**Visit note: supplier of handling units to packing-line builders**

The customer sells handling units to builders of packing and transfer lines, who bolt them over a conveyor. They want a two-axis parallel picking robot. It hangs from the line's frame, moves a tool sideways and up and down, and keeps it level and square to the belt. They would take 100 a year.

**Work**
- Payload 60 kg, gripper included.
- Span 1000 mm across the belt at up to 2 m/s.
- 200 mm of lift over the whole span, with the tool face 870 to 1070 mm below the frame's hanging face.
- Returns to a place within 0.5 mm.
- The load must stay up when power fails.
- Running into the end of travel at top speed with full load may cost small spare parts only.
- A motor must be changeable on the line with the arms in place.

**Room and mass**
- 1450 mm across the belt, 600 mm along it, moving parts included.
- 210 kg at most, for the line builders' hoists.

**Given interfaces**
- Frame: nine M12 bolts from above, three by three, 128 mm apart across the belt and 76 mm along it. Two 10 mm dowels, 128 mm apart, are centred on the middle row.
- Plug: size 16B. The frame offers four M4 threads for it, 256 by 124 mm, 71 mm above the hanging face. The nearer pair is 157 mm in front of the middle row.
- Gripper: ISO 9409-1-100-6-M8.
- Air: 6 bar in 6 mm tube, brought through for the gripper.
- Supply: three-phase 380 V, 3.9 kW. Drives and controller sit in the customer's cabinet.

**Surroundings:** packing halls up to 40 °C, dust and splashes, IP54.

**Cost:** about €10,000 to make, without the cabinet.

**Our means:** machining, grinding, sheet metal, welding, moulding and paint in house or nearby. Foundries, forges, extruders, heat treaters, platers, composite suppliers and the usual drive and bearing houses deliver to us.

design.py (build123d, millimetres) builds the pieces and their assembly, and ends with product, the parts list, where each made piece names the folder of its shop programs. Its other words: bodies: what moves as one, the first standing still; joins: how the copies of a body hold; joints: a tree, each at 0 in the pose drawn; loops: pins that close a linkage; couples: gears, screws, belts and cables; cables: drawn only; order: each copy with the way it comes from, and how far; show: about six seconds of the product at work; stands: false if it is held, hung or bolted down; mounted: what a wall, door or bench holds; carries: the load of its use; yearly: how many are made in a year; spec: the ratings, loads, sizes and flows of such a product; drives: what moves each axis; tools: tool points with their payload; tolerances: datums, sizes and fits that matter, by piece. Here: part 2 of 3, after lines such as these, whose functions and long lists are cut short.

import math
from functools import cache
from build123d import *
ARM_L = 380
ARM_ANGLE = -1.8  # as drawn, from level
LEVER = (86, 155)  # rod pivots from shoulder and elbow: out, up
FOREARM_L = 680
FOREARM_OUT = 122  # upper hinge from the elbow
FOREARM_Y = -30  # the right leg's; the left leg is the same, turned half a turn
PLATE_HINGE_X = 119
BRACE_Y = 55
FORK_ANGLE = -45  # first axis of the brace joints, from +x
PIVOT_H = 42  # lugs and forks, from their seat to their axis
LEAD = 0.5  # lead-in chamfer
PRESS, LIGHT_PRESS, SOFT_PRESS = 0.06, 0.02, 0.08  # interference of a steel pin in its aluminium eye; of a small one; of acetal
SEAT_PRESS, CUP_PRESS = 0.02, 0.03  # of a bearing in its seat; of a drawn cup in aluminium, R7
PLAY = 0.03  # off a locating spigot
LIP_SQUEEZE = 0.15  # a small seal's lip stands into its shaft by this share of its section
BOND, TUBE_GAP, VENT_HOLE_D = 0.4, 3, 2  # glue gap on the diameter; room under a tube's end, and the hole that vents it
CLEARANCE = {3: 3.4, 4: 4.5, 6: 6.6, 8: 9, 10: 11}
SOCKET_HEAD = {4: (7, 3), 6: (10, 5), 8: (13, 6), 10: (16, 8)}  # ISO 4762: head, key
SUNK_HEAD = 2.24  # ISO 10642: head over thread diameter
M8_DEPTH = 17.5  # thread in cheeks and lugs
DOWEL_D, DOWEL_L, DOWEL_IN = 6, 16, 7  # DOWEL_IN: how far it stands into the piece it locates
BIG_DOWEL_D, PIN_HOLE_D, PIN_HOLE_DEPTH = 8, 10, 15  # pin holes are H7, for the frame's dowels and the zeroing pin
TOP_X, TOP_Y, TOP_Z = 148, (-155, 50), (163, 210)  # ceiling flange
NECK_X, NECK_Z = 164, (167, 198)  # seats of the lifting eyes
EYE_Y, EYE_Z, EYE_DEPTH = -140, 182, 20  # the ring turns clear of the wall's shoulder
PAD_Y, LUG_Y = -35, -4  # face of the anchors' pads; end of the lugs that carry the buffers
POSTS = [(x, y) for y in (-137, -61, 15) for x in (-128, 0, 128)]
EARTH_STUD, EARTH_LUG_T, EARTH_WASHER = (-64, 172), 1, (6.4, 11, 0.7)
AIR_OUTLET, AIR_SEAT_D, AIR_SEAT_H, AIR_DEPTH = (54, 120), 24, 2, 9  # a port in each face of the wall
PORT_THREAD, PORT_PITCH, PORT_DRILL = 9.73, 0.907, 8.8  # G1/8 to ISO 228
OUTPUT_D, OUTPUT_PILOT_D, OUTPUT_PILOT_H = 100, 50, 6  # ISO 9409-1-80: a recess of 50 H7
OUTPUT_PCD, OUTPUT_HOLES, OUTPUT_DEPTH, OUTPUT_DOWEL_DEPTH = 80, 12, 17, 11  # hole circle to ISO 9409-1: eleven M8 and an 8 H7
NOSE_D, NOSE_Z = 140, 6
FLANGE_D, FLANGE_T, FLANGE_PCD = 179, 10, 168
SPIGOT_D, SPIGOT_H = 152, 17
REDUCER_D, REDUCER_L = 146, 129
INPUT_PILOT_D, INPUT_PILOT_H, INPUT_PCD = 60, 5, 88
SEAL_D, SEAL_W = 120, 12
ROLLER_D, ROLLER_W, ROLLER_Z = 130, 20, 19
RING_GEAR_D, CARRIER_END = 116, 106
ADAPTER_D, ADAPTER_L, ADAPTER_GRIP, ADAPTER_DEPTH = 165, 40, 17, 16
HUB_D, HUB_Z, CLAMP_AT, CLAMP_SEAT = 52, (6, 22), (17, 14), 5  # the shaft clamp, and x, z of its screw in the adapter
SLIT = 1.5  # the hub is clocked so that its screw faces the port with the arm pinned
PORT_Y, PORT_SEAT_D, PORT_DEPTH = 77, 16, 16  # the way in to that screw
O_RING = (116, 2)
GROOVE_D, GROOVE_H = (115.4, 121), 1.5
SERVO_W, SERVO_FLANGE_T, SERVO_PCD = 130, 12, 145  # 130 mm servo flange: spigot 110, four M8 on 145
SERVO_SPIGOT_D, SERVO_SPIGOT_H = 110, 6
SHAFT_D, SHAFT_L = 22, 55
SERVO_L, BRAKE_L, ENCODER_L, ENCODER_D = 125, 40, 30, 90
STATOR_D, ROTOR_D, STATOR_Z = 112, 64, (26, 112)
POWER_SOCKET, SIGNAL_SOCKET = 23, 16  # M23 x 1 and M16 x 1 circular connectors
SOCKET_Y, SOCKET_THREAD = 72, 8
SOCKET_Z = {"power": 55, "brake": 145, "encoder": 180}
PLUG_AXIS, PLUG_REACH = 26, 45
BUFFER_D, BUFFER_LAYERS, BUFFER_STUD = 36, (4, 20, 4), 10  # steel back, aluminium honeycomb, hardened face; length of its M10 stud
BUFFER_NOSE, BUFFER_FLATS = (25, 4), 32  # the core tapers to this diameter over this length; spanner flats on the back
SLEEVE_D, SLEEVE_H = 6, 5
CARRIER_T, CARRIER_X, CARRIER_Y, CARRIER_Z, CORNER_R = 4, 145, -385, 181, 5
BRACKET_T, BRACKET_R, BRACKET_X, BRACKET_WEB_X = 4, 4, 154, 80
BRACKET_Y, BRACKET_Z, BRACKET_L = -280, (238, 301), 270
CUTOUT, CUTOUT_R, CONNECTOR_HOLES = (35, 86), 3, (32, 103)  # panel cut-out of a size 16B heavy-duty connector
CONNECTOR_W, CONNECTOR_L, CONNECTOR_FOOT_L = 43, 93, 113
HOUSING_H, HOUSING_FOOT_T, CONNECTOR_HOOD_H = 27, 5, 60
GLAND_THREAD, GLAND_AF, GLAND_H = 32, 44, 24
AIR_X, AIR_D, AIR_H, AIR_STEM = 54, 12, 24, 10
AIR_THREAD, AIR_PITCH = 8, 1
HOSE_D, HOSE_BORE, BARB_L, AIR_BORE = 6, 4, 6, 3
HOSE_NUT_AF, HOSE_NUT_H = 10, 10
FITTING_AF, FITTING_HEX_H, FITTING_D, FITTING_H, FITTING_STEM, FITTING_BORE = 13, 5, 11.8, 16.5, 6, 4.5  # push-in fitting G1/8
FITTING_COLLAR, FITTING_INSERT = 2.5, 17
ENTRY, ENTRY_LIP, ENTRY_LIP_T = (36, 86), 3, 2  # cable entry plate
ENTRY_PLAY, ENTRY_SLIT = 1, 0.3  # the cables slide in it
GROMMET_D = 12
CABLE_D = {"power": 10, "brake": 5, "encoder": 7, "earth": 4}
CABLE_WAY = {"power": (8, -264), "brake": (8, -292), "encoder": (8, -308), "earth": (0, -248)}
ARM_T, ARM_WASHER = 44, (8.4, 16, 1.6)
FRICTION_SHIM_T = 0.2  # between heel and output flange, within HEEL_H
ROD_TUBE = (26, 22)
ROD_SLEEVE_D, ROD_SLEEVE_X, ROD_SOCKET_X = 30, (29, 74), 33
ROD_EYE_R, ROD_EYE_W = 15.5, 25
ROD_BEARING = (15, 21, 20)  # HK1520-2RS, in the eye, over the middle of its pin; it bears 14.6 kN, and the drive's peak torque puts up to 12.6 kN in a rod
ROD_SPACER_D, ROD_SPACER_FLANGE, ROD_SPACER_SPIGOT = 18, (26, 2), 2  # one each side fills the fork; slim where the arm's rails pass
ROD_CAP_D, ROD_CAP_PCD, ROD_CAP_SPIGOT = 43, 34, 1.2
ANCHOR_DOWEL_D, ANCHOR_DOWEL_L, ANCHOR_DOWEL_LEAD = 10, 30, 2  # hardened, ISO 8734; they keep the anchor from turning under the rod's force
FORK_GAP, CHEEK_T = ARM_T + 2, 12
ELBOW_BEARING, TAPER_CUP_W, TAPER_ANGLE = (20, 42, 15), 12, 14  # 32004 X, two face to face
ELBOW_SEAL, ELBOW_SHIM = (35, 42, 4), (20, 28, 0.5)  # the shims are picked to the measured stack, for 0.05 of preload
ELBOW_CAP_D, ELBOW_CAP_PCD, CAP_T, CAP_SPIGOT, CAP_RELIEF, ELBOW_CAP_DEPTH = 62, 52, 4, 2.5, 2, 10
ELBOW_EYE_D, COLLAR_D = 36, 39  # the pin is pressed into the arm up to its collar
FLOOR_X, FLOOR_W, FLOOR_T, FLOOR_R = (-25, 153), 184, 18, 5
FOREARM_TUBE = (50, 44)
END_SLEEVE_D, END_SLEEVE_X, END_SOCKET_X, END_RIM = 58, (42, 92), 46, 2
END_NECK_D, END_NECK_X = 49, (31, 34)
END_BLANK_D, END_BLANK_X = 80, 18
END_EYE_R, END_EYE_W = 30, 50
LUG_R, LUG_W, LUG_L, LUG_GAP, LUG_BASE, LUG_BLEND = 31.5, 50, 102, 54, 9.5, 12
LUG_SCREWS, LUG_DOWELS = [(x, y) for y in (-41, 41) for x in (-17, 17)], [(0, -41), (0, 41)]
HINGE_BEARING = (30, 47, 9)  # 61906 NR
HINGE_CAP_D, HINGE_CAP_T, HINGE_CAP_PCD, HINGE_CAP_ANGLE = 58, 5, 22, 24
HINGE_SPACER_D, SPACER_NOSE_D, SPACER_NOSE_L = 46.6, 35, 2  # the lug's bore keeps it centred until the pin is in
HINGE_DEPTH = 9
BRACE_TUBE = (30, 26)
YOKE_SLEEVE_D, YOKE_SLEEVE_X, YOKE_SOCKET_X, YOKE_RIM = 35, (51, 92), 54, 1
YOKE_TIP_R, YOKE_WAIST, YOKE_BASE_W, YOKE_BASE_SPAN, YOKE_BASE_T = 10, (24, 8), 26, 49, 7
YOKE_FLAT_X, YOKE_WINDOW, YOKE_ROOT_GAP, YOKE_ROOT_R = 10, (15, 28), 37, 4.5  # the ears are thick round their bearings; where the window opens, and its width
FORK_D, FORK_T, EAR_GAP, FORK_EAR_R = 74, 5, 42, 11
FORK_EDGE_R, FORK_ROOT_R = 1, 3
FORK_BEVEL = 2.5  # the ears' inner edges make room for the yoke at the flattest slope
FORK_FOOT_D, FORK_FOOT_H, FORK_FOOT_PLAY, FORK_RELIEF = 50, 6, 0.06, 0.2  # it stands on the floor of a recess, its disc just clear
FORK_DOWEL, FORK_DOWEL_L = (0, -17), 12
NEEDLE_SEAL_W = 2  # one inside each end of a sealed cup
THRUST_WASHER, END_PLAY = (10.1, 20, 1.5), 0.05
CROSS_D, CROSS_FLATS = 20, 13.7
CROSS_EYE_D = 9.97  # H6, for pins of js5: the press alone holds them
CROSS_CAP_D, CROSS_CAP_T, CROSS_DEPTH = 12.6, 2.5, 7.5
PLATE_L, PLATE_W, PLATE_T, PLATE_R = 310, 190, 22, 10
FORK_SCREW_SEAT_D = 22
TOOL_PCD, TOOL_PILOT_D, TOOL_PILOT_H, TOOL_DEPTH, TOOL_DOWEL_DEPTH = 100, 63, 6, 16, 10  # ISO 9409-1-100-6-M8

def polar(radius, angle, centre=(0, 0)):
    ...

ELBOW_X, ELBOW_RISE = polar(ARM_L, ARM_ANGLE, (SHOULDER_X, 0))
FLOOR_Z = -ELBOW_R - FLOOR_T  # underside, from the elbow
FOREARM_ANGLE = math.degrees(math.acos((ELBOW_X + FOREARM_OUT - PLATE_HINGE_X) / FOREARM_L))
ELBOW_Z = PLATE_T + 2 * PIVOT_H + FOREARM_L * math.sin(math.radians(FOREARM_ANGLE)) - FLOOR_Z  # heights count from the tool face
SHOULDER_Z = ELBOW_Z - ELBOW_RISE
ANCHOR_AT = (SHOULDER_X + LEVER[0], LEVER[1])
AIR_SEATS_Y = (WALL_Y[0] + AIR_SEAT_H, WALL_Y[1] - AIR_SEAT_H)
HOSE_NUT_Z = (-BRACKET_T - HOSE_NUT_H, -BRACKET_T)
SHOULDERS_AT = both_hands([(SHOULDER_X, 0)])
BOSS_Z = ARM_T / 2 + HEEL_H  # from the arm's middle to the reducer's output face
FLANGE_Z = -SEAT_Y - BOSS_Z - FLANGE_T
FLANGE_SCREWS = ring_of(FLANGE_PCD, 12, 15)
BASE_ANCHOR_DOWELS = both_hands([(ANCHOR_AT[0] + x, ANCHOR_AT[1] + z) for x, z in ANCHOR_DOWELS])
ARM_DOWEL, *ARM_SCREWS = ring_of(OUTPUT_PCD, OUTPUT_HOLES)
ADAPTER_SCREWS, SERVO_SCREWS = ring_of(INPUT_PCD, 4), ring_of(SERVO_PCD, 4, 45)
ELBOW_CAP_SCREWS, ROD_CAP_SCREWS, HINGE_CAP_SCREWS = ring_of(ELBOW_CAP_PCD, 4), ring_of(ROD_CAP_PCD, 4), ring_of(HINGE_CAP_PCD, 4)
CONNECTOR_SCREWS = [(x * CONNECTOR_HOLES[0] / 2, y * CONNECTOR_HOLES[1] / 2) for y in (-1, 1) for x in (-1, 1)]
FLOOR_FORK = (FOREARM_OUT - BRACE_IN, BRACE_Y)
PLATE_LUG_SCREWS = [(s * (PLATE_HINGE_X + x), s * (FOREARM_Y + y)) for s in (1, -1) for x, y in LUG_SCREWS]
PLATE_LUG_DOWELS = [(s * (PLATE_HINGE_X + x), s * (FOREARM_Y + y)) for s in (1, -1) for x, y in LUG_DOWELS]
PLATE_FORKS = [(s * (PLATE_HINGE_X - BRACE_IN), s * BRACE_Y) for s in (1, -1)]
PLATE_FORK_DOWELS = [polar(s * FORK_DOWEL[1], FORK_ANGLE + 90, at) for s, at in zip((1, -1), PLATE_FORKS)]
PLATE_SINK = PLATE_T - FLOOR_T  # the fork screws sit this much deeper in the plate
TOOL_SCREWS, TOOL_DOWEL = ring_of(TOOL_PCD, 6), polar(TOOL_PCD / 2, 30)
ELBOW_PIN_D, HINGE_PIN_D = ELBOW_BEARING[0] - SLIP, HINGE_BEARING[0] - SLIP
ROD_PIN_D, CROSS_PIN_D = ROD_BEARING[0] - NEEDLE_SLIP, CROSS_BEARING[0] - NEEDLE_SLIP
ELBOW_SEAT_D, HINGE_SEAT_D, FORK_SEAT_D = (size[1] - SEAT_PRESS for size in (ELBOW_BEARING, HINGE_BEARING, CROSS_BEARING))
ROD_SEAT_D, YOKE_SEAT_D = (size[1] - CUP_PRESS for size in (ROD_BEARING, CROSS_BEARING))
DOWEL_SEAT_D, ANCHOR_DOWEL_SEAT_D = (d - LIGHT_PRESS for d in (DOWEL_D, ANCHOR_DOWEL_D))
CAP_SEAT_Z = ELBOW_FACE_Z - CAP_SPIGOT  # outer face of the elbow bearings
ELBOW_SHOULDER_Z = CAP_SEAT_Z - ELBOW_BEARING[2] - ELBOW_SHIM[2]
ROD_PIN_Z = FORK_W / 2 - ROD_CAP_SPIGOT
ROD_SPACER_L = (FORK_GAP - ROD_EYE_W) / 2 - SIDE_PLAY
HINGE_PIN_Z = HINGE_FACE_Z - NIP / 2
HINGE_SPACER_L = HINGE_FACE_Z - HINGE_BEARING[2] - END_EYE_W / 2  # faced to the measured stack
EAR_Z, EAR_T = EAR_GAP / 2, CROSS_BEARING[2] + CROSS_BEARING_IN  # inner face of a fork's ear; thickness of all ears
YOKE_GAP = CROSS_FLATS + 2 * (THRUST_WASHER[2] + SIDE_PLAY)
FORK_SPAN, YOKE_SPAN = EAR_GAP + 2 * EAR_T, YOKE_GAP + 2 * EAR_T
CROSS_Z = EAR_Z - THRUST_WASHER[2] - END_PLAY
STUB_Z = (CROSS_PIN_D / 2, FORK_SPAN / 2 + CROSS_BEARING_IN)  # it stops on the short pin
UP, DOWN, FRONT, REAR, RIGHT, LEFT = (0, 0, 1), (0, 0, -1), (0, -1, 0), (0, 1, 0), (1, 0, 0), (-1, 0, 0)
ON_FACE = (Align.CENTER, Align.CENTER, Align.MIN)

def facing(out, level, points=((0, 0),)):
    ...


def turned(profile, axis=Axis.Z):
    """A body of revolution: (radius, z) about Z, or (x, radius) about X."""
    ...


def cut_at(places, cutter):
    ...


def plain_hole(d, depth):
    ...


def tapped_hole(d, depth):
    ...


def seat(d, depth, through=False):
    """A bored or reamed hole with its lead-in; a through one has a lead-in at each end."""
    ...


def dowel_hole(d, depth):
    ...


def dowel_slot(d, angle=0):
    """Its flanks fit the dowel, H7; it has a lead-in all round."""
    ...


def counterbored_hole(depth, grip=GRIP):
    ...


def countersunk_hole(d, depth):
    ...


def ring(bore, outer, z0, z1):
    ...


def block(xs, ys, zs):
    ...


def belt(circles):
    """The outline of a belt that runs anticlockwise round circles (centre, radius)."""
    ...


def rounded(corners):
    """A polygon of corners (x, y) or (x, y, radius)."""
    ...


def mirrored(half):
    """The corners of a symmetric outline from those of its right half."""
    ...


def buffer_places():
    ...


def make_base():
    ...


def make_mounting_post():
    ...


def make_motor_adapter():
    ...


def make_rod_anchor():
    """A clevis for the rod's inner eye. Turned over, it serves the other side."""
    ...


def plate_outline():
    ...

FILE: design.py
def make_tool_plate():
    """Tool face on z = 0, to ISO 9409-1-100-6-M8."""
    with BuildPart() as plate:
        extrude(plate_outline(), PLATE_T)
        cut_at(facing(DOWN, 0), seat(TOOL_PILOT_D, TOOL_PILOT_H))
        cut_at(facing(DOWN, 0, TOOL_SCREWS), tapped_hole(8, TOOL_DEPTH))
        cut_at(facing(DOWN, 0, [TOOL_DOWEL]), dowel_hole(BIG_DOWEL_D, TOOL_DOWEL_DEPTH))
        cut_at(facing(DOWN, 0, PLATE_LUG_SCREWS), counterbored_hole(PLATE_T))
        cut_at(facing(DOWN, 0, PLATE_FORKS), plain_hole(FORK_SCREW_SEAT_D, PLATE_SINK))
        cut_at(facing(DOWN, PLATE_SINK, PLATE_FORKS), countersunk_hole(8, FLOOR_T))
        cut_at(facing(UP, PLATE_T, PLATE_FORKS), seat(FORK_FOOT_D, FORK_FOOT_H))
        cut_at(facing(UP, PLATE_T - FORK_FOOT_H, PLATE_FORK_DOWELS), dowel_hole(DOWEL_D, FORK_DOWEL_L / 2))
        cut_at(facing(UP, PLATE_T, PLATE_LUG_DOWELS), dowel_hole(DOWEL_SEAT_D, DOWEL_L - DOWEL_IN))
    return plate.part


# ================================================================ lugs, forks and link ends
def lug_outline():
    with BuildSketch() as outline:
        Rectangle(LUG_W, PIVOT_H, align=(Align.CENTER, Align.MIN))
        with Locations((0, PIVOT_H)):
            Circle(LUG_R)
        fillet(outline.vertices().group_by(Axis.Y)[1], LUG_BLEND)
    return outline.sketch


def make_hinge_lug():
    """Seat on z = 0, hinge along y. Its second dowel's slot runs along the hinge, so both dowels take the forearm's thrust."""
    with BuildPart() as lug:
        extrude(Plane.XZ * lug_outline(), LUG_L / 2, both=True)
        add(block((-LUG_W, LUG_W), (-LUG_GAP / 2, LUG_GAP / 2), (LUG_BASE, 2 * PIVOT_H)), mode=Mode.SUBTRACT)
        cut_at(facing(REAR, LUG_L / 2, [(0, PIVOT_H)]), seat(HINGE_SEAT_D, LUG_L, through=True))
        cut_at(facing(DOWN, 0, LUG_SCREWS), tapped_hole(8, M8_DEPTH))
        cut_at(facing(DOWN, 0, LUG_DOWELS[:1]), dowel_hole(DOWEL_D, DOWEL_IN))
        cut_at([Pos(*LUG_DOWELS[1]) * Rot(180, 0, 0)], dowel_slot(DOWEL_D, 90))
    return lug.part


def fork_ear_outline():
    with BuildSketch() as outline:
        Rectangle(2 * FORK_EAR_R, PIVOT_H, align=(Align.CENTER, Align.MIN))
        with Locations((0, PIVOT_H)):
            Circle(FORK_EAR_R)
    return outline.sketch


def fork_ear_section():
    """One ear, seen from above."""
    outer, r, edge = FORK_SPAN / 2, FORK_EAR_R, FORK_EDGE_R
    half = [(outer, r, edge), (EAR_Z + FORK_BEVEL, r, edge), (EAR_Z, r - FORK_BEVEL, edge)]
    return rounded(half + [(x, -y, edge) for x, y, _ in reversed(half)])


def ear_seats(d, span):
    """One bore through both ears, from the face of one, with a lead-in at each outer face."""
    return seat(d, span, through=True)


def fork_profile(top):
    r = (FORK_FOOT_D - FORK_FOOT_PLAY) / 2
    return [(0, -FORK_FOOT_H), (r - LEAD, -FORK_FOOT_H), (r, LEAD - FORK_FOOT_H), (r, FORK_RELIEF), (FORK_D / 2, FORK_RELIEF), (FORK_D / 2, top), (0, top)]


def make_brace_fork():
    """z = 0 is the face of the floor or plate that its foot is sunk in; axis along x."""
    top = PIVOT_H + FORK_EAR_R
    with BuildPart() as fork:
        add(block((-FORK_D, FORK_D), (-FORK_D, FORK_D), (-FORK_FOOT_H, FORK_T)))
        for angle in (0, 180):
            extrude(Rot(0, 0, angle) * fork_ear_section(), top, dir=UP)
        fillet([e for wire in fork.faces().filter_by(Plane.XY).sort_by(Axis.Z)[1].inner_wires() for e in wire.edges()], FORK_ROOT_R)
        add(turned(fork_profile(top)), mode=Mode.INTERSECT)
        with BuildSketch(Plane.YZ):
            with Locations((0, PIVOT_H)):
                Rectangle(FORK_D, 2 * FORK_EAR_R, align=(Align.CENTER, Align.MIN))
            add(fork_ear_outline(), mode=Mode.SUBTRACT)
        extrude(amount=FORK_D, both=True, mode=Mode.SUBTRACT)
        cut_at(facing(RIGHT, FORK_SPAN / 2, [(0, PIVOT_H)]), ear_seats(FORK_SEAT_D, FORK_SPAN))
        cut_at(facing(DOWN, -FORK_FOOT_H), plain_hole(8, FORK_FOOT_H + FORK_T))
        cut_at(facing(DOWN, -FORK_FOOT_H, [FORK_DOWEL]), dowel_hole(DOWEL_SEAT_D, FORK_DOWEL_L / 2))
    return fork.part


def socket_profile(sleeve_d, end, tube_d, floor, rim=LEAD):
    """From the sleeve's rim into the socket that a carbon tube is bonded in: (x, radius)."""
    r = (tube_d + BOND) / 2
    return [(end - rim, sleeve_d / 2), (end, sleeve_d / 2 - rim), (end, r + LEAD), (end - LEAD, r), (floor, r), (floor, 0)]


def vent_socket(sleeve_d, floor):
    """Air and spare glue leave behind the tube's end."""
    cut_at(facing(REAR, sleeve_d / 2, [(floor + TUBE_GAP / 2, 0)]), plain_hole(VENT_HOLE_D, sleeve_d / 2))


def eye_outline(radius, neck, to_x):
    """An eye on a neck of that height, which runs along x."""
    with BuildSketch() as outline:
        Circle(radius)
        Rectangle(to_x, neck, align=(Align.MIN, Align.CENTER))
        if neck < 2 * radius:
            fillet(outline.vertices().filter_by(lambda v: 0 < v.X < radius), LUG_BLEND)
    return outline.sketch


def forearm_end_profile():
    return [(-END_EYE_R - 1, 0), (-END_EYE_R - 1, END_BLANK_D / 2), (END_BLANK_X, END_BLANK_D / 2), *[(x, END_NECK_D / 2) for x in END_NECK_X], (END_SLEEVE_X[0], END_SLEEVE_D / 2),
            *socket_profile(END_SLEEVE_D, END_SLEEVE_X[1], FOREARM_TUBE[0], END_SOCKET_X, END_RIM)]


def make_forearm_end():
    """Pin along z, tube along x."""
    with BuildPart() as end:
        extrude(eye_outline(END_EYE_R, END_EYE_W, END_NECK_X[1]), END_EYE_W / 2, both=True)
        add(block((END_NECK_X[1] - 1, END_SLEEVE_X[1] + 1), (-END_SLEEVE_D, END_SLEEVE_D), (-END_SLEEVE_D, END_SLEEVE_D)))
        add(turned(forearm_end_profile(), Axis.X), mode=Mode.INTERSECT)
        cut_at(facing(UP, END_EYE_W / 2), seat(HINGE_BEARING[0], END_EYE_W, through=True))
        vent_socket(END_SLEEVE_D, END_SOCKET_X)
    return end.part


def rod_sleeve_profile():
    return [(ROD_SLEEVE_X[0], 0), (ROD_SLEEVE_X[0], ROD_SLEEVE_D / 2), *socket_profile(ROD_SLEEVE_D, ROD_SLEEVE_X[1], ROD_TUBE[0], ROD_SOCKET_X)]


def make_rod_end():
    with BuildPart() as end:
        extrude(eye_outline(ROD_EYE_R, 2 * ROD_EYE_R, ROD_SLEEVE_X[0]), ROD_EYE_W / 2, both=True)
        add(turned(rod_sleeve_profile(), Axis.X))
        cut_at(facing(UP, ROD_EYE_W / 2), seat(ROD_SEAT_D, ROD_EYE_W, through=True))
        vent_socket(ROD_SLEEVE_D, ROD_SOCKET_X)
    return end.part


def yoke_side_outline():
    """Seen along its axis, an ear narrows from the base to a waist, which clears the fork, and ends in a round tip."""
    base, half = YOKE_SLEEVE_X[0] - YOKE_BASE_T, YOKE_BASE_W / 2
    with BuildSketch() as outline:
        with BuildLine():
            for s in (1, -1):
                Line((0, s * YOKE_TIP_R), (YOKE_FLAT_X, s * YOKE_TIP_R))
                ThreePointArc((YOKE_FLAT_X, s * YOKE_TIP_R), (YOKE_WAIST[0], s * YOKE_WAIST[1]), (base, s * half))
            Polyline((base, -half), (YOKE_SLEEVE_X[0], -half), (YOKE_SLEEVE_X[0], half), (base, half))
            CenterArc((0, 0), YOKE_TIP_R, 90, 180)
        make_face()
    return outline.sketch


def yoke_fork_outline():
    """Seen across its axis, the ears sweep in from the base."""
    tip, back, root = -YOKE_TIP_R - 1, YOKE_SLEEVE_X[0], YOKE_SLEEVE_X[0] - YOKE_BASE_T
    window, wide = YOKE_WINDOW
    with BuildSketch() as outline:
        with BuildLine():
            for s in (1, -1):
                Polyline((window, s * wide / 2), (YOKE_FLAT_X, s * YOKE_GAP / 2), (tip, s * YOKE_GAP / 2), (tip, s * YOKE_SPAN / 2), (YOKE_FLAT_X, s * YOKE_SPAN / 2))
                TangentArc((YOKE_FLAT_X, s * YOKE_SPAN / 2), (back, s * YOKE_BASE_SPAN / 2), tangent=(1, 0))
                TangentArc((window, s * wide / 2), (root, s * YOKE_ROOT_GAP / 2), tangent=(1, 0))
            Line((back, -YOKE_BASE_SPAN / 2), (back, YOKE_BASE_SPAN / 2))
            Line((root, -YOKE_ROOT_GAP / 2), (root, YOKE_ROOT_GAP / 2))
        make_face()
        fillet(outline.vertices().filter_by(lambda v: min(abs(v.X - root), abs(v.X - window)) < 0.01), YOKE_ROOT_R)
    return outline.sketch


def yoke_sleeve_profile():
    return [(YOKE_SLEEVE_X[0], 0), (YOKE_SLEEVE_X[0], YOKE_SLEEVE_D / 2), *socket_profile(YOKE_SLEEVE_D, YOKE_SLEEVE_X[1], BRACE_TUBE[0], YOKE_SOCKET_X, YOKE_RIM)]


def make_brace_yoke():
    """Axis along z, tube along x."""
    with BuildPart() as yoke:
        extrude(yoke_side_outline(), YOKE_BASE_SPAN, both=True)
        extrude(Plane.XZ * yoke_fork_outline(), YOKE_BASE_W, both=True, mode=Mode.INTERSECT)
        add(turned(yoke_sleeve_profile(), Axis.X))
        cut_at(facing(UP, YOKE_SPAN / 2), ear_seats(YOKE_SEAT_D, YOKE_SPAN))
        vent_socket(YOKE_SLEEVE_D, YOKE_SOCKET_X)
    return yoke.part


# ================================================================ pins, spacers and caps, all along z
def pin_profile(d, half):
    return [(0, -half), (d / 2 - LEAD, -half), (d / 2, LEAD - half), (d / 2, half - LEAD), (d / 2 - LEAD, half), (0, half)]


def tapped_ends(half, points, d, depth):
    cut_at(facing(UP, half, points) + facing(DOWN, -half, points), tapped_hole(d, depth))


def elbow_pin_end():
    """From the middle of one end: the bearing's journal, and the land that the seal runs on."""
    r, land, end, shoulder = ELBOW_PIN_D / 2, ELBOW_SEAL[0] / 2, CAP_SEAT_Z, ELBOW_SHOULDER_Z
    return [(0, end), (r - LEAD, end), (r, end - LEAD), (r, shoulder), (land - LEAD, shoulder), (land, shoulder - LEAD)]


def elbow_pin_profile():
    land, body, collar, half = ELBOW_SEAL[0] / 2, (ELBOW_EYE_D + PRESS) / 2, COLLAR_D / 2, ARM_T / 2
    middle = [(land, FORK_GAP / 2), (collar, FORK_GAP / 2), (collar, half), (body, half), (body, 2 * LEAD - half), (land, LEAD - half)]
    return elbow_pin_end() + middle + [(r, -z) for r, z in reversed(elbow_pin_end())]


def make_elbow_pin():
    return turned(elbow_pin_profile())


def make_rod_pin():
    """It stands still in its fork, between the spigots of two caps."""
    return turned(pin_profile(ROD_PIN_D, ROD_PIN_Z))


def make_hinge_pin():
    """Its first cap goes on beforehand, as a head."""
    with BuildPart() as pin:
        add(turned(pin_profile(HINGE_PIN_D, HINGE_PIN_Z)))
        tapped_ends(HINGE_PIN_Z, HINGE_CAP_SCREWS, 4, HINGE_DEPTH)
    return pin.part


def make_short_cross_pin():
    """It is pressed through the cross body until it is flush with the yoke."""
    return turned(pin_profile(CROSS_PIN_D, YOKE_SPAN / 2))


def make_cross_stub():
    """Its thread takes the cap's screw. To open the joint, the short pin is pressed out, and then both stubs, one behind the other."""
    half = (STUB_Z[1] - STUB_Z[0]) / 2
    with BuildPart() as stub:
        add(turned(pin_profile(CROSS_PIN_D, half)))
        cut_at(facing(UP, half), tapped_hole(3, CROSS_DEPTH))
    return stub.part


def make_cross_body():
    """A stub is pressed into each end, and the short pin through the middle. Its ends and flats run on the thrust washers."""
    with BuildPart() as body:
        add(turned(pin_profile(CROSS_D, CROSS_Z)))
        add([block((s * CROSS_FLATS / 2, s * CROSS_D), (-CROSS_D, CROSS_D), (-CROSS_Z, CROSS_Z)) for s in (1, -1)], mode=Mode.SUBTRACT)
        cut_at(facing(UP, CROSS_Z), seat(CROSS_EYE_D, 2 * CROSS_Z, through=True))
        cut_at(facing(RIGHT, CROSS_FLATS / 2), seat(CROSS_EYE_D, CROSS_FLATS, through=True))
    return body.part


def spacer_profile(pin_d, outside, length):
    """outside runs from the inner end to the outer."""
    r = pin_d / 2 + 0.05
    return [(r, 0), *outside, (r + 0.3, length), (r, length - 0.3)]


def hinge_spacer_profile():
    """Its nose bears on the inner ring alone."""
    r, nose, end = HINGE_SPACER_D / 2, SPACER_NOSE_D / 2, HINGE_SPACER_L
    return spacer_profile(HINGE_BEARING[0], [(r - LEAD, 0), (r, LEAD), (r, end - SPACER_NOSE_L), (nose, end - SPACER_NOSE_L), (nose, end)], end)


def rod_spacer_profile():
    """z = 0 is the face of the rod's eye, into which its spigot is pressed. It covers the pin and the bearing's seal."""
    spigot, (flange, thick), r = (ROD_SEAT_D + SOFT_PRESS) / 2, ROD_SPACER_FLANGE, ROD_SPACER_D / 2
    bore, low = ROD_BEARING[0] / 2 + END_PLAY, -ROD_SPACER_SPIGOT
    return [(bore, low), (spigot - 0.3, low), (spigot, low + 0.3), (spigot, 0), (flange / 2, 0), (flange / 2, thick), (r, thick), (r, ROD_SPACER_L),
            (bore + 0.3, ROD_SPACER_L), (bore, ROD_SPACER_L - 0.3)]


def make_hinge_spacer():
    return turned(hinge_spacer_profile())


def make_rod_spacer():
    return turned(rod_spacer_profile())


def seat_cap_profile(d, bearing):
    """A cap whose spigot presses the bearing's outer ring and clears the inner one."""
    r, relief = (bearing[1] - SEAT_PRESS - PLAY) / 2, bearing[1] / 2 - 2.5
    return [(0, CAP_T), (d / 2 - 0.3, CAP_T), (d / 2, CAP_T - 0.3), (d / 2, 0), (r, 0), (r, LEAD - CAP_SPIGOT), (r - LEAD, -CAP_SPIGOT),
            (relief, -CAP_SPIGOT), (relief, CAP_RELIEF - CAP_SPIGOT), (0, CAP_RELIEF - CAP_SPIGOT)]


def pin_cap_profile(d, boss_d, thick):
    """A cap whose boss clamps the bearing's inner ring and clears the outer one."""
    return [(0, thick), (d / 2 - LEAD, thick), (d / 2, thick - LEAD), (d / 2, LEAD), (boss_d / 2, LEAD), (boss_d / 2, 0), (0, 0)]


def rod_cap_profile():
    """Its spigot closes the pin's hole and bears on the pin's end."""
    rim, r = ROD_CAP_D / 2, (ROD_BEARING[0] - PLAY) / 2
    return [(0, CAP_T), (rim - 0.3, CAP_T), (rim, CAP_T - 0.3), (rim, 0), (r, 0), (r, 0.3 - ROD_CAP_SPIGOT), (r - 0.3, -ROD_CAP_SPIGOT), (0, -ROD_CAP_SPIGOT)]


def cross_cap_profile():
    """It turns with the stub and shields the bearing's outer seal."""
    r = CROSS_CAP_D / 2
    return [(0, CROSS_CAP_T), (r - 0.3, CROSS_CAP_T), (r, CROSS_CAP_T - 0.3), (r, 0.3), (r - 0.3, 0), (0, 0)]


def screwed_cap(profile, points, d):
    thick = profile[0][1]
    with BuildPart() as cap:
        add(turned(profile))
        cut_at(facing(UP, thick, points), countersunk_hole(d, thick))
    return cap.part


def make_elbow_cap():
    return screwed_cap(seat_cap_profile(ELBOW_CAP_D, ELBOW_BEARING), ELBOW_CAP_SCREWS, 4)


def make_rod_cap():
    return screwed_cap(rod_cap_profile(), ROD_CAP_SCREWS, 3)


def make_hinge_cap():
    return screwed_cap(pin_cap_profile(HINGE_CAP_D, SPACER_NOSE_D, HINGE_CAP_T), HINGE_CAP_SCREWS, 4)


def make_cross_cap():
    return screwed_cap(cross_cap_profile(), [(0, 0)], 3)


# ================================================================ bought: reducer and servo
def make_reducer_housing():
    back, spigot = FLANGE_Z + FLANGE_T, (SPIGOT_D - PLAY) / 2
    pilot, end = (INPUT_PILOT_D - PLAY) / 2, REDUCER_L + INPUT_PILOT_H
    with BuildPart() as housing:
        add(turned([(SEAL_D / 2, NOSE_Z), (NOSE_D / 2, NOSE_Z), (NOSE_D / 2, FLANGE_Z), (FLANGE_D / 2, FLANGE_Z), (FLANGE_D / 2, back), (spigot, back),
                    (spigot, back + SPIGOT_H), (REDUCER_D / 2, back + SPIGOT_H + 3), (REDUCER_D / 2, REDUCER_L), (pilot, REDUCER_L), (pilot, end - LEAD), (pilot - LEAD, end),
                    (SHAFT_D - 2, end), (SHAFT_D - 2, CARRIER_END + 2), (RING_GEAR_D / 2, CARRIER_END + 2), (RING_GEAR_D / 2, ROLLER_Z + ROLLER_W),
                    (ROLLER_D / 2, ROLLER_Z + ROLLER_W), (ROLLER_D / 2, ROLLER_Z), (SEAL_D / 2, ROLLER_Z)]))
        cut_at(facing(DOWN, FLANGE_Z, FLANGE_SCREWS), plain_hole(CLEARANCE[6], FLANGE_T))
        cut_at(facing(UP, REDUCER_L, ADAPTER_SCREWS), plain_hole(8, ADAPTER_DEPTH))
    return housing.part


def make_reducer_output():
    """Output flange and planet carrier."""
    step = ROLLER_Z + ROLLER_W
    with BuildPart() as output:
        add(turned([(0, 0), (OUTPUT_D / 2, 0), (OUTPUT_D / 2, step), (RING_GEAR_D / 2 - 3, step), (RING_GEAR_D / 2 - 3, CARRIER_END),
                    (8.5, CARRIER_END), (8.5, CARRIER_END - 32), (0, CARRIER_END - 32)]))
        cut_at(facing(DOWN, 0), seat(OUTPUT_PILOT_D, OUTPUT_PILOT_H))
        cut_at(facing(DOWN, 0, ARM_SCREWS), plain_hole(8, OUTPUT_DEPTH))
        cut_at(facing(DOWN, 0, [ARM_DOWEL]), seat(BIG_DOWEL_D, OUTPUT_DOWEL_DEPTH))
    return output.part

def make_reducer_input():
    """Sun pinion and the slit hub that clamps the motor's shaft."""
    hub, end, floor = REDUCER_L + HUB_Z[0], REDUCER_L + HUB_Z[1], REDUCER_L + ADAPTER_L - SHAFT_L - 1
    with BuildPart() as shaft:
        add(turned([(0, CARRIER_END - 30), (8, CARRIER_END - 30), (8, CARRIER_END + 1), (SHAFT_D - 2.05, CARRIER_END + 1), (SHAFT_D - 2.05, hub), (HUB_D / 2, hub), (HUB_D / 2, end),
                    (SHAFT_D / 2 + LEAD, end), (SHAFT_D / 2, end - LEAD), (SHAFT_D / 2, floor), (0, floor)]))
        add(block((0, HUB_D), (-SLIT / 2, SLIT / 2), (floor, end)), mode=Mode.SUBTRACT)
        screw = [(CLAMP_AT[0], REDUCER_L + CLAMP_AT[1])]
        cut_at(facing(FRONT, CLAMP_SEAT, screw), plain_hole(SOCKET_HEAD[6][0] + 0.5, HUB_D))
        cut_at(facing(REAR, CLAMP_SEAT, screw), plain_hole(CLEARANCE[6], CLAMP_SEAT))
        cut_at(facing(REAR, 0, screw), plain_hole(6, HUB_D))
    return shaft.part


def make_output_seal():
    """ISO 6194 type A, air side on z = 0, its lip as it sits on the shaft."""
    lip, rim = OUTPUT_D / 2, SEAL_D / 2
    return turned([(rim - 0.7, 0), (rim, 1.2), (rim, SEAL_W - 1.2), (rim - 0.7, SEAL_W), (rim - 2.8, SEAL_W), (rim - 2.8, 3.4), (lip + 3.6, 3.4), (lip + 3.6, SEAL_W - 0.6),
                   (lip + 2.8, SEAL_W - 0.6), (lip, 0.72 * SEAL_W), (lip + 2.5, 3.4), (lip + 2.6, 0)])


def make_output_bearing_outer():
    return ring((OUTPUT_D + ROLLER_D) / 2 - 4.9, ROLLER_D, ROLLER_Z, ROLLER_Z + ROLLER_W)


def make_output_bearing_inner():
    return ring(OUTPUT_D, (OUTPUT_D + ROLLER_D) / 2 - 5, ROLLER_Z, ROLLER_Z + ROLLER_W)


def servo_socket(z, d, foot):
    """A keyed circular socket on top of the servo."""
    with Locations(Location(Plane((0, foot, z), z_dir=REAR))):
        Cylinder(d / 2 + 2, SOCKET_Y - foot, align=ON_FACE)
        Cylinder(d / 2, SOCKET_Y + SOCKET_THREAD - foot, align=ON_FACE)


def servo_section():
    with BuildSketch() as section:
        Rectangle(SERVO_W, SERVO_W)
        Rectangle(SERVO_W - 2, SERVO_W - 2, rotation=45, mode=Mode.INTERSECT)
    return section.sketch


def make_servo_housing():
    with BuildPart() as housing:
        with BuildSketch():
            Rectangle(SERVO_W, SERVO_W)
            Circle(ADAPTER_D / 2, mode=Mode.INTERSECT)
        extrude(amount=SERVO_FLANGE_T)
        extrude(servo_section(), SERVO_L, dir=UP)
        add(turned(pin_profile(SERVO_SPIGOT_D - PLAY, SERVO_SPIGOT_H)))
        servo_socket(SOCKET_Z["power"], POWER_SOCKET, SERVO_W / 2 - 1)
        cut_at(facing(UP, STATOR_Z[1] + 4), plain_hole(STATOR_D, STATOR_Z[1] - STATOR_Z[0] + 8))
        cut_at(facing(UP, SERVO_L), plain_hole(SHAFT_D + 3.1, SERVO_L + SERVO_SPIGOT_H))
        cut_at(facing(DOWN, 0, SERVO_SCREWS), plain_hole(CLEARANCE[8], SERVO_FLANGE_T))
    return housing.part


def make_servo_stator():
    return ring(ROTOR_D + 1.5, STATOR_D, *STATOR_Z)


def make_servo_rotor():
    r, journal, disc, end = SHAFT_D / 2, SHAFT_D / 2 + 1.5, SERVO_L + 6, SERVO_L + BRAKE_L + 10
    return turned([(0, -SHAFT_L), (r - LEAD, -SHAFT_L), (r, LEAD - SHAFT_L), (r, -SERVO_SPIGOT_H), (journal, -SERVO_SPIGOT_H), (journal, STATOR_Z[0]), (ROTOR_D / 2, STATOR_Z[0]),
                   (ROTOR_D / 2, STATOR_Z[1]), (journal, STATOR_Z[1]), (journal, disc), (45, disc), (45, disc + 6), (5, disc + 6), (5, end), (0, end)])


def make_servo_brake():
    """Coil, springs and armature round the rotor's friction disc."""
    with BuildPart() as brake:
        extrude(Plane.XY.offset(SERVO_L) * servo_section(), BRAKE_L, dir=UP)
        servo_socket(SOCKET_Z["brake"], SIGNAL_SOCKET, SERVO_W / 2 - 1)
        cut_at(facing(DOWN, SERVO_L + 5.7), plain_hole(94, 6.6))
        cut_at(facing(DOWN, SERVO_L), plain_hole(SHAFT_D + 6, BRAKE_L))
    return brake.part


def make_servo_encoder():
    z, r = SERVO_L + BRAKE_L, ENCODER_D / 2
    with BuildPart() as encoder:
        add(turned([(r - 3, z), (r, z), (r, z + ENCODER_L - 3), (r - 3, z + ENCODER_L), (0, z + ENCODER_L), (0, z + 11), (5.5, z + 11), (5.5, z + 4), (24, z + 4),
                    (24, z + ENCODER_L - 3), (r - 3, z + ENCODER_L - 3)]))
        servo_socket(SOCKET_Z["encoder"], SIGNAL_SOCKET, r - 2)
    return encoder.part


def angled_plug(d):
    """Its nut stands on z = 0 and its cable leaves along x."""
    with BuildPart() as plug:
        add(turned([(d / 2, 0), (d / 2 + 2.5, 0), (d / 2 + 2.5, 13), (d / 2, 14), (d / 2, PLUG_AXIS + d / 2 - 2), (d / 2 - 2, PLUG_AXIS + d / 2), (0, PLUG_AXIS + d / 2), (0, SOCKET_THREAD), (d / 2, SOCKET_THREAD)]))
        with Locations((0, 0, PLUG_AXIS)):
            add(turned([(0, 0), (0, d / 2 - 2.5), (PLUG_REACH - 14, d / 2 - 2.5), (PLUG_REACH - 14, d / 2 - 1), (PLUG_REACH - 2, d / 2 - 1), (PLUG_REACH, d / 2 - 3), (PLUG_REACH, 0)], Axis.X))
    return plug.part


# ================================================================ bought: connector, cable entry and fittings
def make_connector_housing():
    with BuildPart() as housing:
        with BuildSketch():
            RectangleRounded(CONNECTOR_W, CONNECTOR_FOOT_L, 4)
            with Locations(*CONNECTOR_SCREWS):
                Circle(CLEARANCE[4] / 2, mode=Mode.SUBTRACT)
        extrude(amount=HOUSING_FOOT_T)
        with BuildSketch():
            RectangleRounded(CONNECTOR_W - 2, CONNECTOR_L, 5)
        extrude(amount=HOUSING_H)
        with BuildSketch():
            RectangleRounded(*CUTOUT, CUTOUT_R)
        extrude(amount=HOUSING_H, mode=Mode.SUBTRACT)
    return housing.part


def make_connector_insert():
    with BuildPart() as insert:
        with BuildSketch(Plane.XY.offset(HOUSING_FOOT_T)):
            RectangleRounded(*CUTOUT, CUTOUT_R)
        extrude(amount=HOUSING_H - HOUSING_FOOT_T)
    return insert.part


def make_connector_hood():
    top, y = HOUSING_H + CONNECTOR_HOOD_H, CONNECTOR_L / 2
    with BuildPart() as hood:
        extrude(Plane.YZ * rounded(mirrored([(y, HOUSING_H), (y, HOUSING_H + 18), (y - 14, top)])), CONNECTOR_W / 2 - 1, both=True)
        fillet(hood.edges().filter_by(lambda e: e.bounding_box().size.Z > 1), 4)
        add(block((-16, 16), (-30, 30), (HOUSING_H, top - 12)), mode=Mode.SUBTRACT)
        cut_at(facing(UP, top), plain_hole(GLAND_THREAD, 12))
    return hood.part


def make_connector_lever():
    """A stirrup latch with a roller grip, at the housing's -y end."""
    side, y = CONNECTOR_W / 2 - 1, -CONNECTOR_L / 2
    with BuildPart() as lever:
        plate = belt([((y + 22, 15), 7), ((y + 18, 32), 5), ((y - 16, 17), 6)])
        for x in (side, -side - 5):
            extrude(Plane.YZ.offset(x) * plate, 5, dir=RIGHT)
        with BuildSketch(Plane.YZ):
            with Locations((y - 16, 17)):
                Circle(5)
        extrude(amount=side + 1, both=True)
        # the heads of its pivot rivets
        with Locations(*[place for out in (RIGHT, LEFT) for place in facing(out, out[0] * (side + 5), [(y + 22, 15)])]):
            add(turned([(0, 0), (4, 0), (4, 0.8), (3, 1.5), (0, 1.5)]))
    return lever.part


def make_connector_gland():
    with BuildPart() as gland:
        add(turned([(12, -10), (GLAND_THREAD / 2, -10), (GLAND_THREAD / 2, 0), (20, 0), (20, GLAND_H - 2), (15, GLAND_H), (12, GLAND_H)]))
        for z, high in ((0, 7), (12, 8)):
            with BuildSketch(Plane.XY.offset(z)):
                RegularPolygon(GLAND_AF / 2, 6, major_radius=False)
                Circle(18, mode=Mode.SUBTRACT)
            extrude(amount=high)
    return gland.part


CABLE_HOLES = [(kind, s * x, y) for kind, (x, y) in CABLE_WAY.items() for s in ((1, -1) if x else (1,))]


def cable_ways(play):
    """A hole for each cable, slit to the edge, so that it is laid in with its plug on."""
    with BuildSketch() as ways:
        for kind, x, y in CABLE_HOLES:
            with Locations((x, y - BRACKET_Y)):
                Circle((CABLE_D[kind] + play) / 2)
                Rectangle(ENTRY[0], ENTRY_SLIT, align=(Align.MIN if x >= 0 else Align.MAX, Align.CENTER))
    return ways.sketch


def make_connector_floor():
    """Closes the housing round the cables' sheaths, under the live contacts, and grips them."""
    with BuildPart() as floor:
        with BuildSketch():
            RectangleRounded(*CUTOUT, CUTOUT_R)
            add(cable_ways(0), mode=Mode.SUBTRACT)
        extrude(amount=HOUSING_FOOT_T)
    return floor.part


def make_cable_entry():
    """A rubber plate that snaps into the carrier and guides each cable."""
    with BuildPart() as entry:
        for z, high, lip in ((0, ENTRY_LIP_T, ENTRY_LIP), (-CARRIER_T, CARRIER_T, 0), (-CARRIER_T - ENTRY_LIP_T, ENTRY_LIP_T, 1)):
            with BuildSketch(Plane.XY.offset(z)):
                RectangleRounded(ENTRY[0] + 2 * lip, ENTRY[1] + 2 * lip, CORNER_R + lip)
                add(cable_ways(ENTRY_PLAY), mode=Mode.SUBTRACT)
            extrude(amount=high)
    return entry.part


def make_hose_grommet():
    r, low = GROMMET_D / 2, -CARRIER_T - ENTRY_LIP_T
    return turned([(HOSE_D / 2, low), (r + 1, low), (r + 1, -CARRIER_T), (r, -CARRIER_T), (r, 0), (r + 2, 0), (r + 2, ENTRY_LIP_T), (HOSE_D / 2, ENTRY_LIP_T)])


def make_air_coupler():
    """A push-in socket above its thread, a hose barb below."""
    r, bore, barb, tip = AIR_THREAD / 2, AIR_BORE / 2, HOSE_BORE / 2, -AIR_STEM - BARB_L
    return turned([(bore, tip), (barb - 0.1, tip), (barb + 0.3, tip + 3), (barb, tip + 3), (barb, -AIR_STEM), (r, -AIR_STEM), (r, 0), (AIR_D / 2, 0), (AIR_D / 2, AIR_H - 1),
                   (AIR_D / 2 - 1, AIR_H), (HOSE_D / 2, AIR_H), (HOSE_D / 2, 8), (bore, 8)])


def make_hose_nut():
    """The coupler's union nut squeezes the hose on the barb. It is tightened against the bracket's underside, and so locks the coupler."""
    low, high = HOSE_NUT_Z
    with BuildPart() as nut:
        with BuildSketch(Plane.XY.offset(low)):
            RegularPolygon(HOSE_NUT_AF / 2, 6, major_radius=False)
            Circle(HOSE_D / 2, mode=Mode.SUBTRACT)
        extrude(amount=high - low)
        cut_at(facing(UP, high), plain_hole(AIR_THREAD, AIR_STEM + high + 2))
    return nut.part


def make_push_in_fitting():
    """With its release collar. An O-ring under the hexagon seals it."""
    r, stem, bore, tube, top = FITTING_D / 2, PORT_THREAD / 2, FITTING_BORE / 2, HOSE_D / 2, FITTING_H + FITTING_COLLAR
    with BuildPart() as fitting:
        with BuildSketch():
            RegularPolygon(FITTING_AF / 2, 6, major_radius=False)
            Circle(stem, mode=Mode.SUBTRACT)
        extrude(amount=FITTING_HEX_H)
        add(turned([(bore, -FITTING_STEM), (stem - LEAD, -FITTING_STEM), (stem, LEAD - FITTING_STEM), (stem, 0), (r, 0), (r, FITTING_H - LEAD), (r - LEAD, FITTING_H),
                    (tube + 1, FITTING_H), (tube + 1, top - 1.5), (tube + 2, top - 1.5), (tube + 2, top), (tube, top), (tube, top - FITTING_INSERT), (bore, top - FITTING_INSERT)]))
    return fitting.part


def make_earth_lug():
    with BuildPart() as lug:
        with BuildSketch():
            Circle(6)
            Rectangle(13, 4.8, align=(Align.MIN, Align.CENTER))
            Circle(3.2, mode=Mode.SUBTRACT)
        extrude(amount=EARTH_LUG_T)
        with BuildSketch(Plane.YZ.offset(12)):
            with Locations((0, 3)):
                Circle(2.8)
        extrude(amount=10)
    return lug.part


def make_lifting_eye():
    """DIN 580 M10."""
    with BuildPart() as eye:
        add(turned([(0, -17), (4.1, -17), (5, -16.1), (5, 0), (12.5, 0), (12.5, 3.6), (3, 8), (0, 8)]))
        with Locations(Location((0, 0, 22.6), (90, 0, 0))):
            Torus(17.5, 5)
    return eye.part


def make_buffer():
    """A pre-crushed honeycomb core in a foil skin, bonded between a steel back with a stud and a hardened face. Its tapered nose softens the first blow."""
    r, (back, core, _), top, (nose, taper) = BUFFER_D / 2, BUFFER_LAYERS, sum(BUFFER_LAYERS), BUFFER_NOSE
    with BuildPart() as buffer:
        add(turned([*shank(10, BUFFER_STUD), (5, 0), (r, 0), (r, back + core - taper), (nose / 2, back + core), (r, back + core), (r, top - 1), (r - 1, top), (0, top)]))
        add([block((s * BUFFER_FLATS / 2, s * BUFFER_D), (-r, r), (0, back)) for s in (1, -1)], mode=Mode.SUBTRACT)
    return buffer.part


def make_friction_shim():
    """Steel foil with diamond grit in nickel on both faces, for an ISO 9409-1-80 flange."""
    with BuildPart() as shim:
        with BuildSketch():
            Circle(OUTPUT_D / 2)
            Circle(OUTPUT_PILOT_D / 2 + LEAD, mode=Mode.SUBTRACT)
            with Locations(ARM_DOWEL, *ARM_SCREWS):
                Circle(CLEARANCE[8] / 2, mode=Mode.SUBTRACT)
        extrude(amount=-FRICTION_SHIM_T)
    return shim.part


def make_o_ring():
    with BuildPart() as o_ring:
        Torus(sum(O_RING) / 2, O_RING[1] / 2)
    return o_ring.part


# ================================================================ bought: tubes, bearings and fasteners
def carbon_tube(size, length, socket_x):
    """It ends short of the sockets' floors: a bonding jig with a pin through each eye sets the link's length within 0.05, and its eyes parallel."""
    start, end = socket_x + TUBE_GAP, length - socket_x - TUBE_GAP
    return turned([(start, size[1] / 2), (start, size[0] / 2), (end, size[0] / 2), (end, size[1] / 2)], Axis.X)


def bearing_split(size):
    return size[0] + 0.32 * (size[1] - size[0])


def inner_ring(size):
    """Bearings have their outer face on z = 0."""
    return ring(size[0], bearing_split(size), -size[2], 0)


def outer_ring(size, snap_ring=None):
    """With its balls and seals; the seals lie a little under the faces."""
    r0, r, wide = bearing_split(size) / 2 + 0.05, size[1] / 2, size[2]
    land, rim = r - 0.16 * (size[1] - size[0]), []
    if snap_ring:
        outside, thick, behind = snap_ring
        rim = [(r, -behind - thick), (outside / 2, -behind - thick), (outside / 2, -behind), (r, -behind)]
    return turned([(r0, 0.3 - wide), (land, 0.3 - wide), (land, -wide), (r - 0.3, -wide), (r, 0.3 - wide), *rim, (r, -0.3), (r - 0.3, 0), (land, 0), (land, -0.3), (r0, -0.3)])


def taper_raceway(z):
    """Radius of the elbow bearing's outer raceway; its thick end lies on z = 0."""
    return ELBOW_BEARING[1] / 2 - 4.4 - z * math.tan(math.radians(TAPER_ANGLE))


def make_taper_cup():
    r, wide = ELBOW_BEARING[1] / 2, TAPER_CUP_W
    return turned([(taper_raceway(0), 0), (r - 0.6, 0), (r, -0.6), (r, 0.3 - wide), (r - 0.3, -wide), (taper_raceway(-wide), -wide)])


def make_taper_cone():
    """Inner ring, rollers and cage as one ring"""
    bore, wide, first, last = ELBOW_BEARING[0] / 2, ELBOW_BEARING[2], -1, -TAPER_CUP_W
    return turned([(bore, 0), (bore + 2.5, 0), (bore + 2.5, first), *[(taper_raceway(z) - PLAY / 2, z) for z in (first, last)],
                   (bore + 5.5, last - 1), (bore + 5.5, -wide), (bore + 0.6, -wide), (bore, 0.6 - wide)])


def lip_seal(bore, outer, wide):
    """Air side on z = 0, its lip as it is before the shaft spreads it."""
    lip, rim, mid = (bore - LIP_SQUEEZE * (outer - bore)) / 2, outer / 2, (bore + outer) / 4
    return turned([(rim, 0), (rim, -wide), (mid, -wide), (mid, -0.4 * wide), (lip, -0.6 * wide), (lip, -0.4 * wide), (mid, 0)])


def cup_wall(size):
    return (size[1] - size[0]) / 8


def needle_cup(size):
    """A drawn cup, its lips rolled in round cage and seals."""
    r, wide, wall = size[1] / 2, size[2], cup_wall(size)
    lip = r - 1.5 * wall
    return turned([(lip, 0), (r - 0.3, 0), (r, -0.3), (r, 0.3 - wide), (r - 0.3, -wide), (lip, -wide), (lip, wall - wide), (r - wall, wall - wide), (r - wall, -wall), (lip, -wall)])


def needle_seal(size):
    return lip_seal(size[0], size[1] - 2 * cup_wall(size), NEEDLE_SEAL_W)


def needles(size):
    """Needles and cage as one ring"""
    end = cup_wall(size) + NEEDLE_SEAL_W + 0.1
    return ring(size[0], size[1] - 2 * cup_wall(size) - PLAY, end - size[2], -end)


def with_socket(profile, top, key, depth):
    with BuildPart() as screw:
        add(turned(profile))
        with BuildSketch(Plane.XY.offset(top)):
            RegularPolygon(key / 2, 6, major_radius=False)
        extrude(amount=-depth, mode=Mode.SUBTRACT)
    return screw.part


def shank(d, length):
    return [(0, -length), (d / 2 - 0.4, -length), (d / 2, 0.4 - length)]


def socket_screw(d, length):
    head, key = SOCKET_HEAD[d]
    return with_socket([*shank(d, length), (d / 2, 0), (head / 2, 0), (head / 2, 0.9 * d), (head / 2 - 0.1 * d, d), (0, d)], d, key, 0.55 * d)


def sunk_screw(d, length):
    r = SUNK_HEAD * d / 2
    return with_socket([*shank(d, length), (d / 2, d / 2 - r), (r, 0), (0, 0)], 0, {3: 2, 4: 2.5, 8: 5}[d], 0.42 * d)


def button_screw(length):
    return with_socket([*shank(6, length), (3, 0), (5.25, 0), (5.25, 0.5), (4.7, 1.4), (3.6, 2.5), (2.4, 3.3), (0, 3.3)], 3.3, 4, 2.1)


def set_screw(d, length):
    return with_socket([*shank(d, length), (d / 2, 0), (0, 0)], 0, d / 2, 0.4 * d)


def washer(size):
    return ring(*size[:2], 0, size[2])


def dowel(d, length):
    return turned([(r, z + length / 2) for r, z in pin_profile(d, length / 2)])


def make_anchor_dowel():
    """Its 15 degree lead, on z = 0, is pressed into the base; the anchor slides over its rounded end."""
    r, lead = ANCHOR_DOWEL_D / 2, ANCHOR_DOWEL_LEAD
    with BuildPart() as pin:
        add(turned([(0, 0), (r - lead * math.tan(math.radians(15)), 0), (r, lead), (r, ANCHOR_DOWEL_L), (0, ANCHOR_DOWEL_L)]))
        fillet(pin.edges().filter_by(GeomType.CIRCLE).sort_by(Axis.Z)[-1], 0.08 * ANCHOR_DOWEL_D)
    return pin.part


# ================================================================ places: right side first, then left
def on(frames, places):
    return [frame * place for frame in frames for place in places]


def ends(axes, z):
    """Both ends of each pin, z pointing outward."""
    return on(axes, [Pos(0, 0, z), Rot(180, 0, 0) * Pos(0, 0, z)])


def seals_of(cups, size):
    return ends(on(cups, [Pos(0, 0, -size[2] / 2)]), size[2] / 2 - cup_wall(size))


def link_ends(links, length):
    return on(links, [Location(), Pos(length, 0, 0) * Rot(0, 180, 0)])


def way(place):
    return [round(v, 6) for v in Plane(place).z_dir]


def point(place):
    return [round(v, 4) for v in place.position]


UPRIGHT = Rot(90, 0, 0)  # a flat piece stood up in the working plane, its z toward the front
SIDES = [Location(), Rot(0, 0, 180)]
BASE = Pos(0, 0, SHOULDER_Z)
DRIVES = [BASE * Pos(x, -BOSS_Z, 0) * UPRIGHT for x, _ in SHOULDERS_AT]
OUTPUTS = [drive * Rot(0, 0, angle) for drive, angle in zip(DRIVES, (ARM_ANGLE, 180 - ARM_ANGLE))]
ARMS = on(OUTPUTS, [Pos(0, 0, -BOSS_Z)])
ADAPTERS = on(DRIVES, [Pos(0, 0, REDUCER_L)])
SERVOS = on(ADAPTERS, [Pos(0, 0, ADAPTER_L)])
PLUGS = {kind: [servo * Location(Plane((0, SOCKET_Y, z), x_dir=outward, z_dir=REAR)) for servo, outward in zip(SERVOS, (RIGHT, LEFT))] for kind, z in SOCKET_Z.items()}
BUFFERS = on([BASE], buffer_places())
ANCHORS = on(SIDES, [BASE * Pos(ANCHOR_AT[0], 0, ANCHOR_AT[1]) * UPRIGHT])
CONNECTOR = BASE * Pos(0, BRACKET_Y, BRACKET_Z[0] + BRACKET_T)
AIR_COUPLER = CONNECTOR * Pos(AIR_X, 0, 0)
FITTINGS = [BASE * facing(out, y, [AIR_OUTLET])[0] for out, y in zip((FRONT, REAR), AIR_SEATS_Y)]
EARTH = BASE * Pos(EARTH_STUD[0], TOP_Y[0], EARTH_STUD[1]) * UPRIGHT
EYES = on([BASE], [Location(Plane((s * NECK_X, EYE_Y, EYE_Z), x_dir=UP, z_dir=(s, 0, 0))) for s in (1, -1)])

ELBOWS = on(SIDES, [Pos(ELBOW_X, 0, ELBOW_Z)])
ELBOW_AXES = on(ELBOWS, [UPRIGHT])
FLOORS = on(ELBOWS, [Pos(0, 0, FLOOR_Z)])
RODS = on(ANCHORS, [Rot(0, 0, ARM_ANGLE)])
ROD_ENDS = link_ends(RODS, ARM_L)
ROD_AXES = [axis for anchor, elbow in zip(ANCHORS, ELBOW_AXES) for axis in (anchor, elbow * Pos(*LEVER))]
ROD_CUPS = on(ROD_AXES, [Pos(0, 0, ROD_BEARING[2] / 2)])

LUGS = on(SIDES, [Pos(ELBOW_X + FOREARM_OUT, FOREARM_Y, ELBOW_Z + FLOOR_Z) * Rot(180, 0, 0), Pos(PLATE_HINGE_X, FOREARM_Y, PLATE_T)])
FOREARMS = on(FLOORS, [Pos(FOREARM_OUT, FOREARM_Y, -PIVOT_H) * UPRIGHT * Rot(0, 0, 180 + FOREARM_ANGLE)])
HINGE_AXES = [Pos(*end.position) * UPRIGHT * Rot(0, 0, HINGE_CAP_ANGLE) for end in link_ends(FOREARMS, FOREARM_L)]

FIRST_AXIS = Vector(*polar(1, FORK_ANGLE), 0)
BRACE_WAY = Vector(-math.cos(math.radians(FOREARM_ANGLE)), 0, -math.sin(math.radians(FOREARM_ANGLE)))
SECOND_AXIS = FIRST_AXIS.cross(BRACE_WAY).normalized()
BRACE_TOP = Vector(ELBOW_X + FLOOR_FORK[0], BRACE_Y, ELBOW_Z + FLOOR_Z - PIVOT_H)
BRACE_FOOT = BRACE_TOP + BRACE_WAY * FOREARM_L
BRACES = on(SIDES, [Location(Plane(BRACE_TOP, x_dir=BRACE_WAY, z_dir=SECOND_AXIS))])
FORKS = on(SIDES, [Location(Plane(at - Vector(out) * PIVOT_H, x_dir=FIRST_AXIS, z_dir=out)) for at, out in ((BRACE_TOP, DOWN), (BRACE_FOOT, UP))])
CROSSES = on(SIDES, [Location(Plane(at, x_dir=SECOND_AXIS, z_dir=FIRST_AXIS)) for at in (BRACE_TOP, BRACE_FOOT)])
SHORT_PINS = on(CROSSES, [Rot(0, 90, 0)])
CROSS_ENDS = [end for cross, short in zip(CROSSES, SHORT_PINS) for end in ends([cross], FORK_SPAN / 2) + ends([short], YOKE_SPAN / 2)]
CROSS_WASHERS = on(CROSS_ENDS, [Pos(0, 0, -EAR_T - THRUST_WASHER[2])])

if __name__ == "__main__":
    sleeve = ring(4.2, SLEEVE_D, 0, SLEEVE_H)

    def copies(piece, places):
        return [place * piece for place in places]

    assembly = Compound(children=[
        BASE * make_base(),  # Base-1
        *copies(make_mounting_post(), on([BASE], facing(UP, TOP_Z[1], POSTS))),  # Mounting post
        *copies(make_lifting_eye(), EYES),  # Lifting eye
        *copies(make_reducer_housing(), DRIVES),  # Reducer housing
        *copies(make_reducer_output(), OUTPUTS),  # Reducer output
        *copies(make_reducer_input(), DRIVES),  # Reducer input
        *copies(make_output_bearing_outer(), DRIVES),  # Output bearing outer ring
        *copies(make_output_bearing_inner(), DRIVES),  # Output bearing inner ring
        *copies(make_output_seal(), on(DRIVES, [Pos(0, 0, NOSE_Z)])),  # Output seal
        *copies(socket_screw(6, 20), on(DRIVES, facing(DOWN, FLANGE_Z, FLANGE_SCREWS))),  # Reducer screw
        *copies(make_motor_adapter(), ADAPTERS),  # Motor adapter
        *copies(socket_screw(8, 30), on(ADAPTERS, facing(UP, ADAPTER_GRIP, ADAPTER_SCREWS))),  # Adapter screw
        *copies(set_screw(12, 12), on(ADAPTERS, facing(REAR, PORT_Y, [CLAMP_AT]))),  # Port plug
        *copies(socket_screw(6, 20), on(ADAPTERS, facing(REAR, CLAMP_SEAT, [CLAMP_AT]))),  # Clamp screw
        *copies(make_o_ring(), on(SERVOS, [Pos(0, 0, -GROOVE_H / 2)])),  # Motor O-ring
        *copies(make_servo_housing(), SERVOS),  # Servo housing
        *copies(make_servo_stator(), SERVOS),  # Servo stator
        *copies(make_servo_rotor(), SERVOS),  # Servo rotor
        *copies(make_servo_brake(), SERVOS),  # Servo brake
        *copies(make_servo_encoder(), SERVOS),  # Servo encoder
        *copies(socket_screw(8, 25), on(SERVOS, facing(UP, SERVO_FLANGE_T, SERVO_SCREWS))),  # Servo screw
        *copies(angled_plug(POWER_SOCKET), PLUGS["power"]),  # Power plug
        *copies(angled_plug(SIGNAL_SOCKET), PLUGS["brake"]),  # Brake plug
        *copies(angled_plug(SIGNAL_SOCKET), PLUGS["encoder"]),  # Encoder plug
        *copies(make_buffer(), BUFFERS),  # Buffer
        *copies(make_rod_anchor(), ANCHORS),  # Rod anchor
        *copies(make_anchor_dowel(), on([BASE], facing(REAR, PAD_Y + DOWEL_IN - ANCHOR_DOWEL_L, BASE_ANCHOR_DOWELS))),  # Anchor dowel
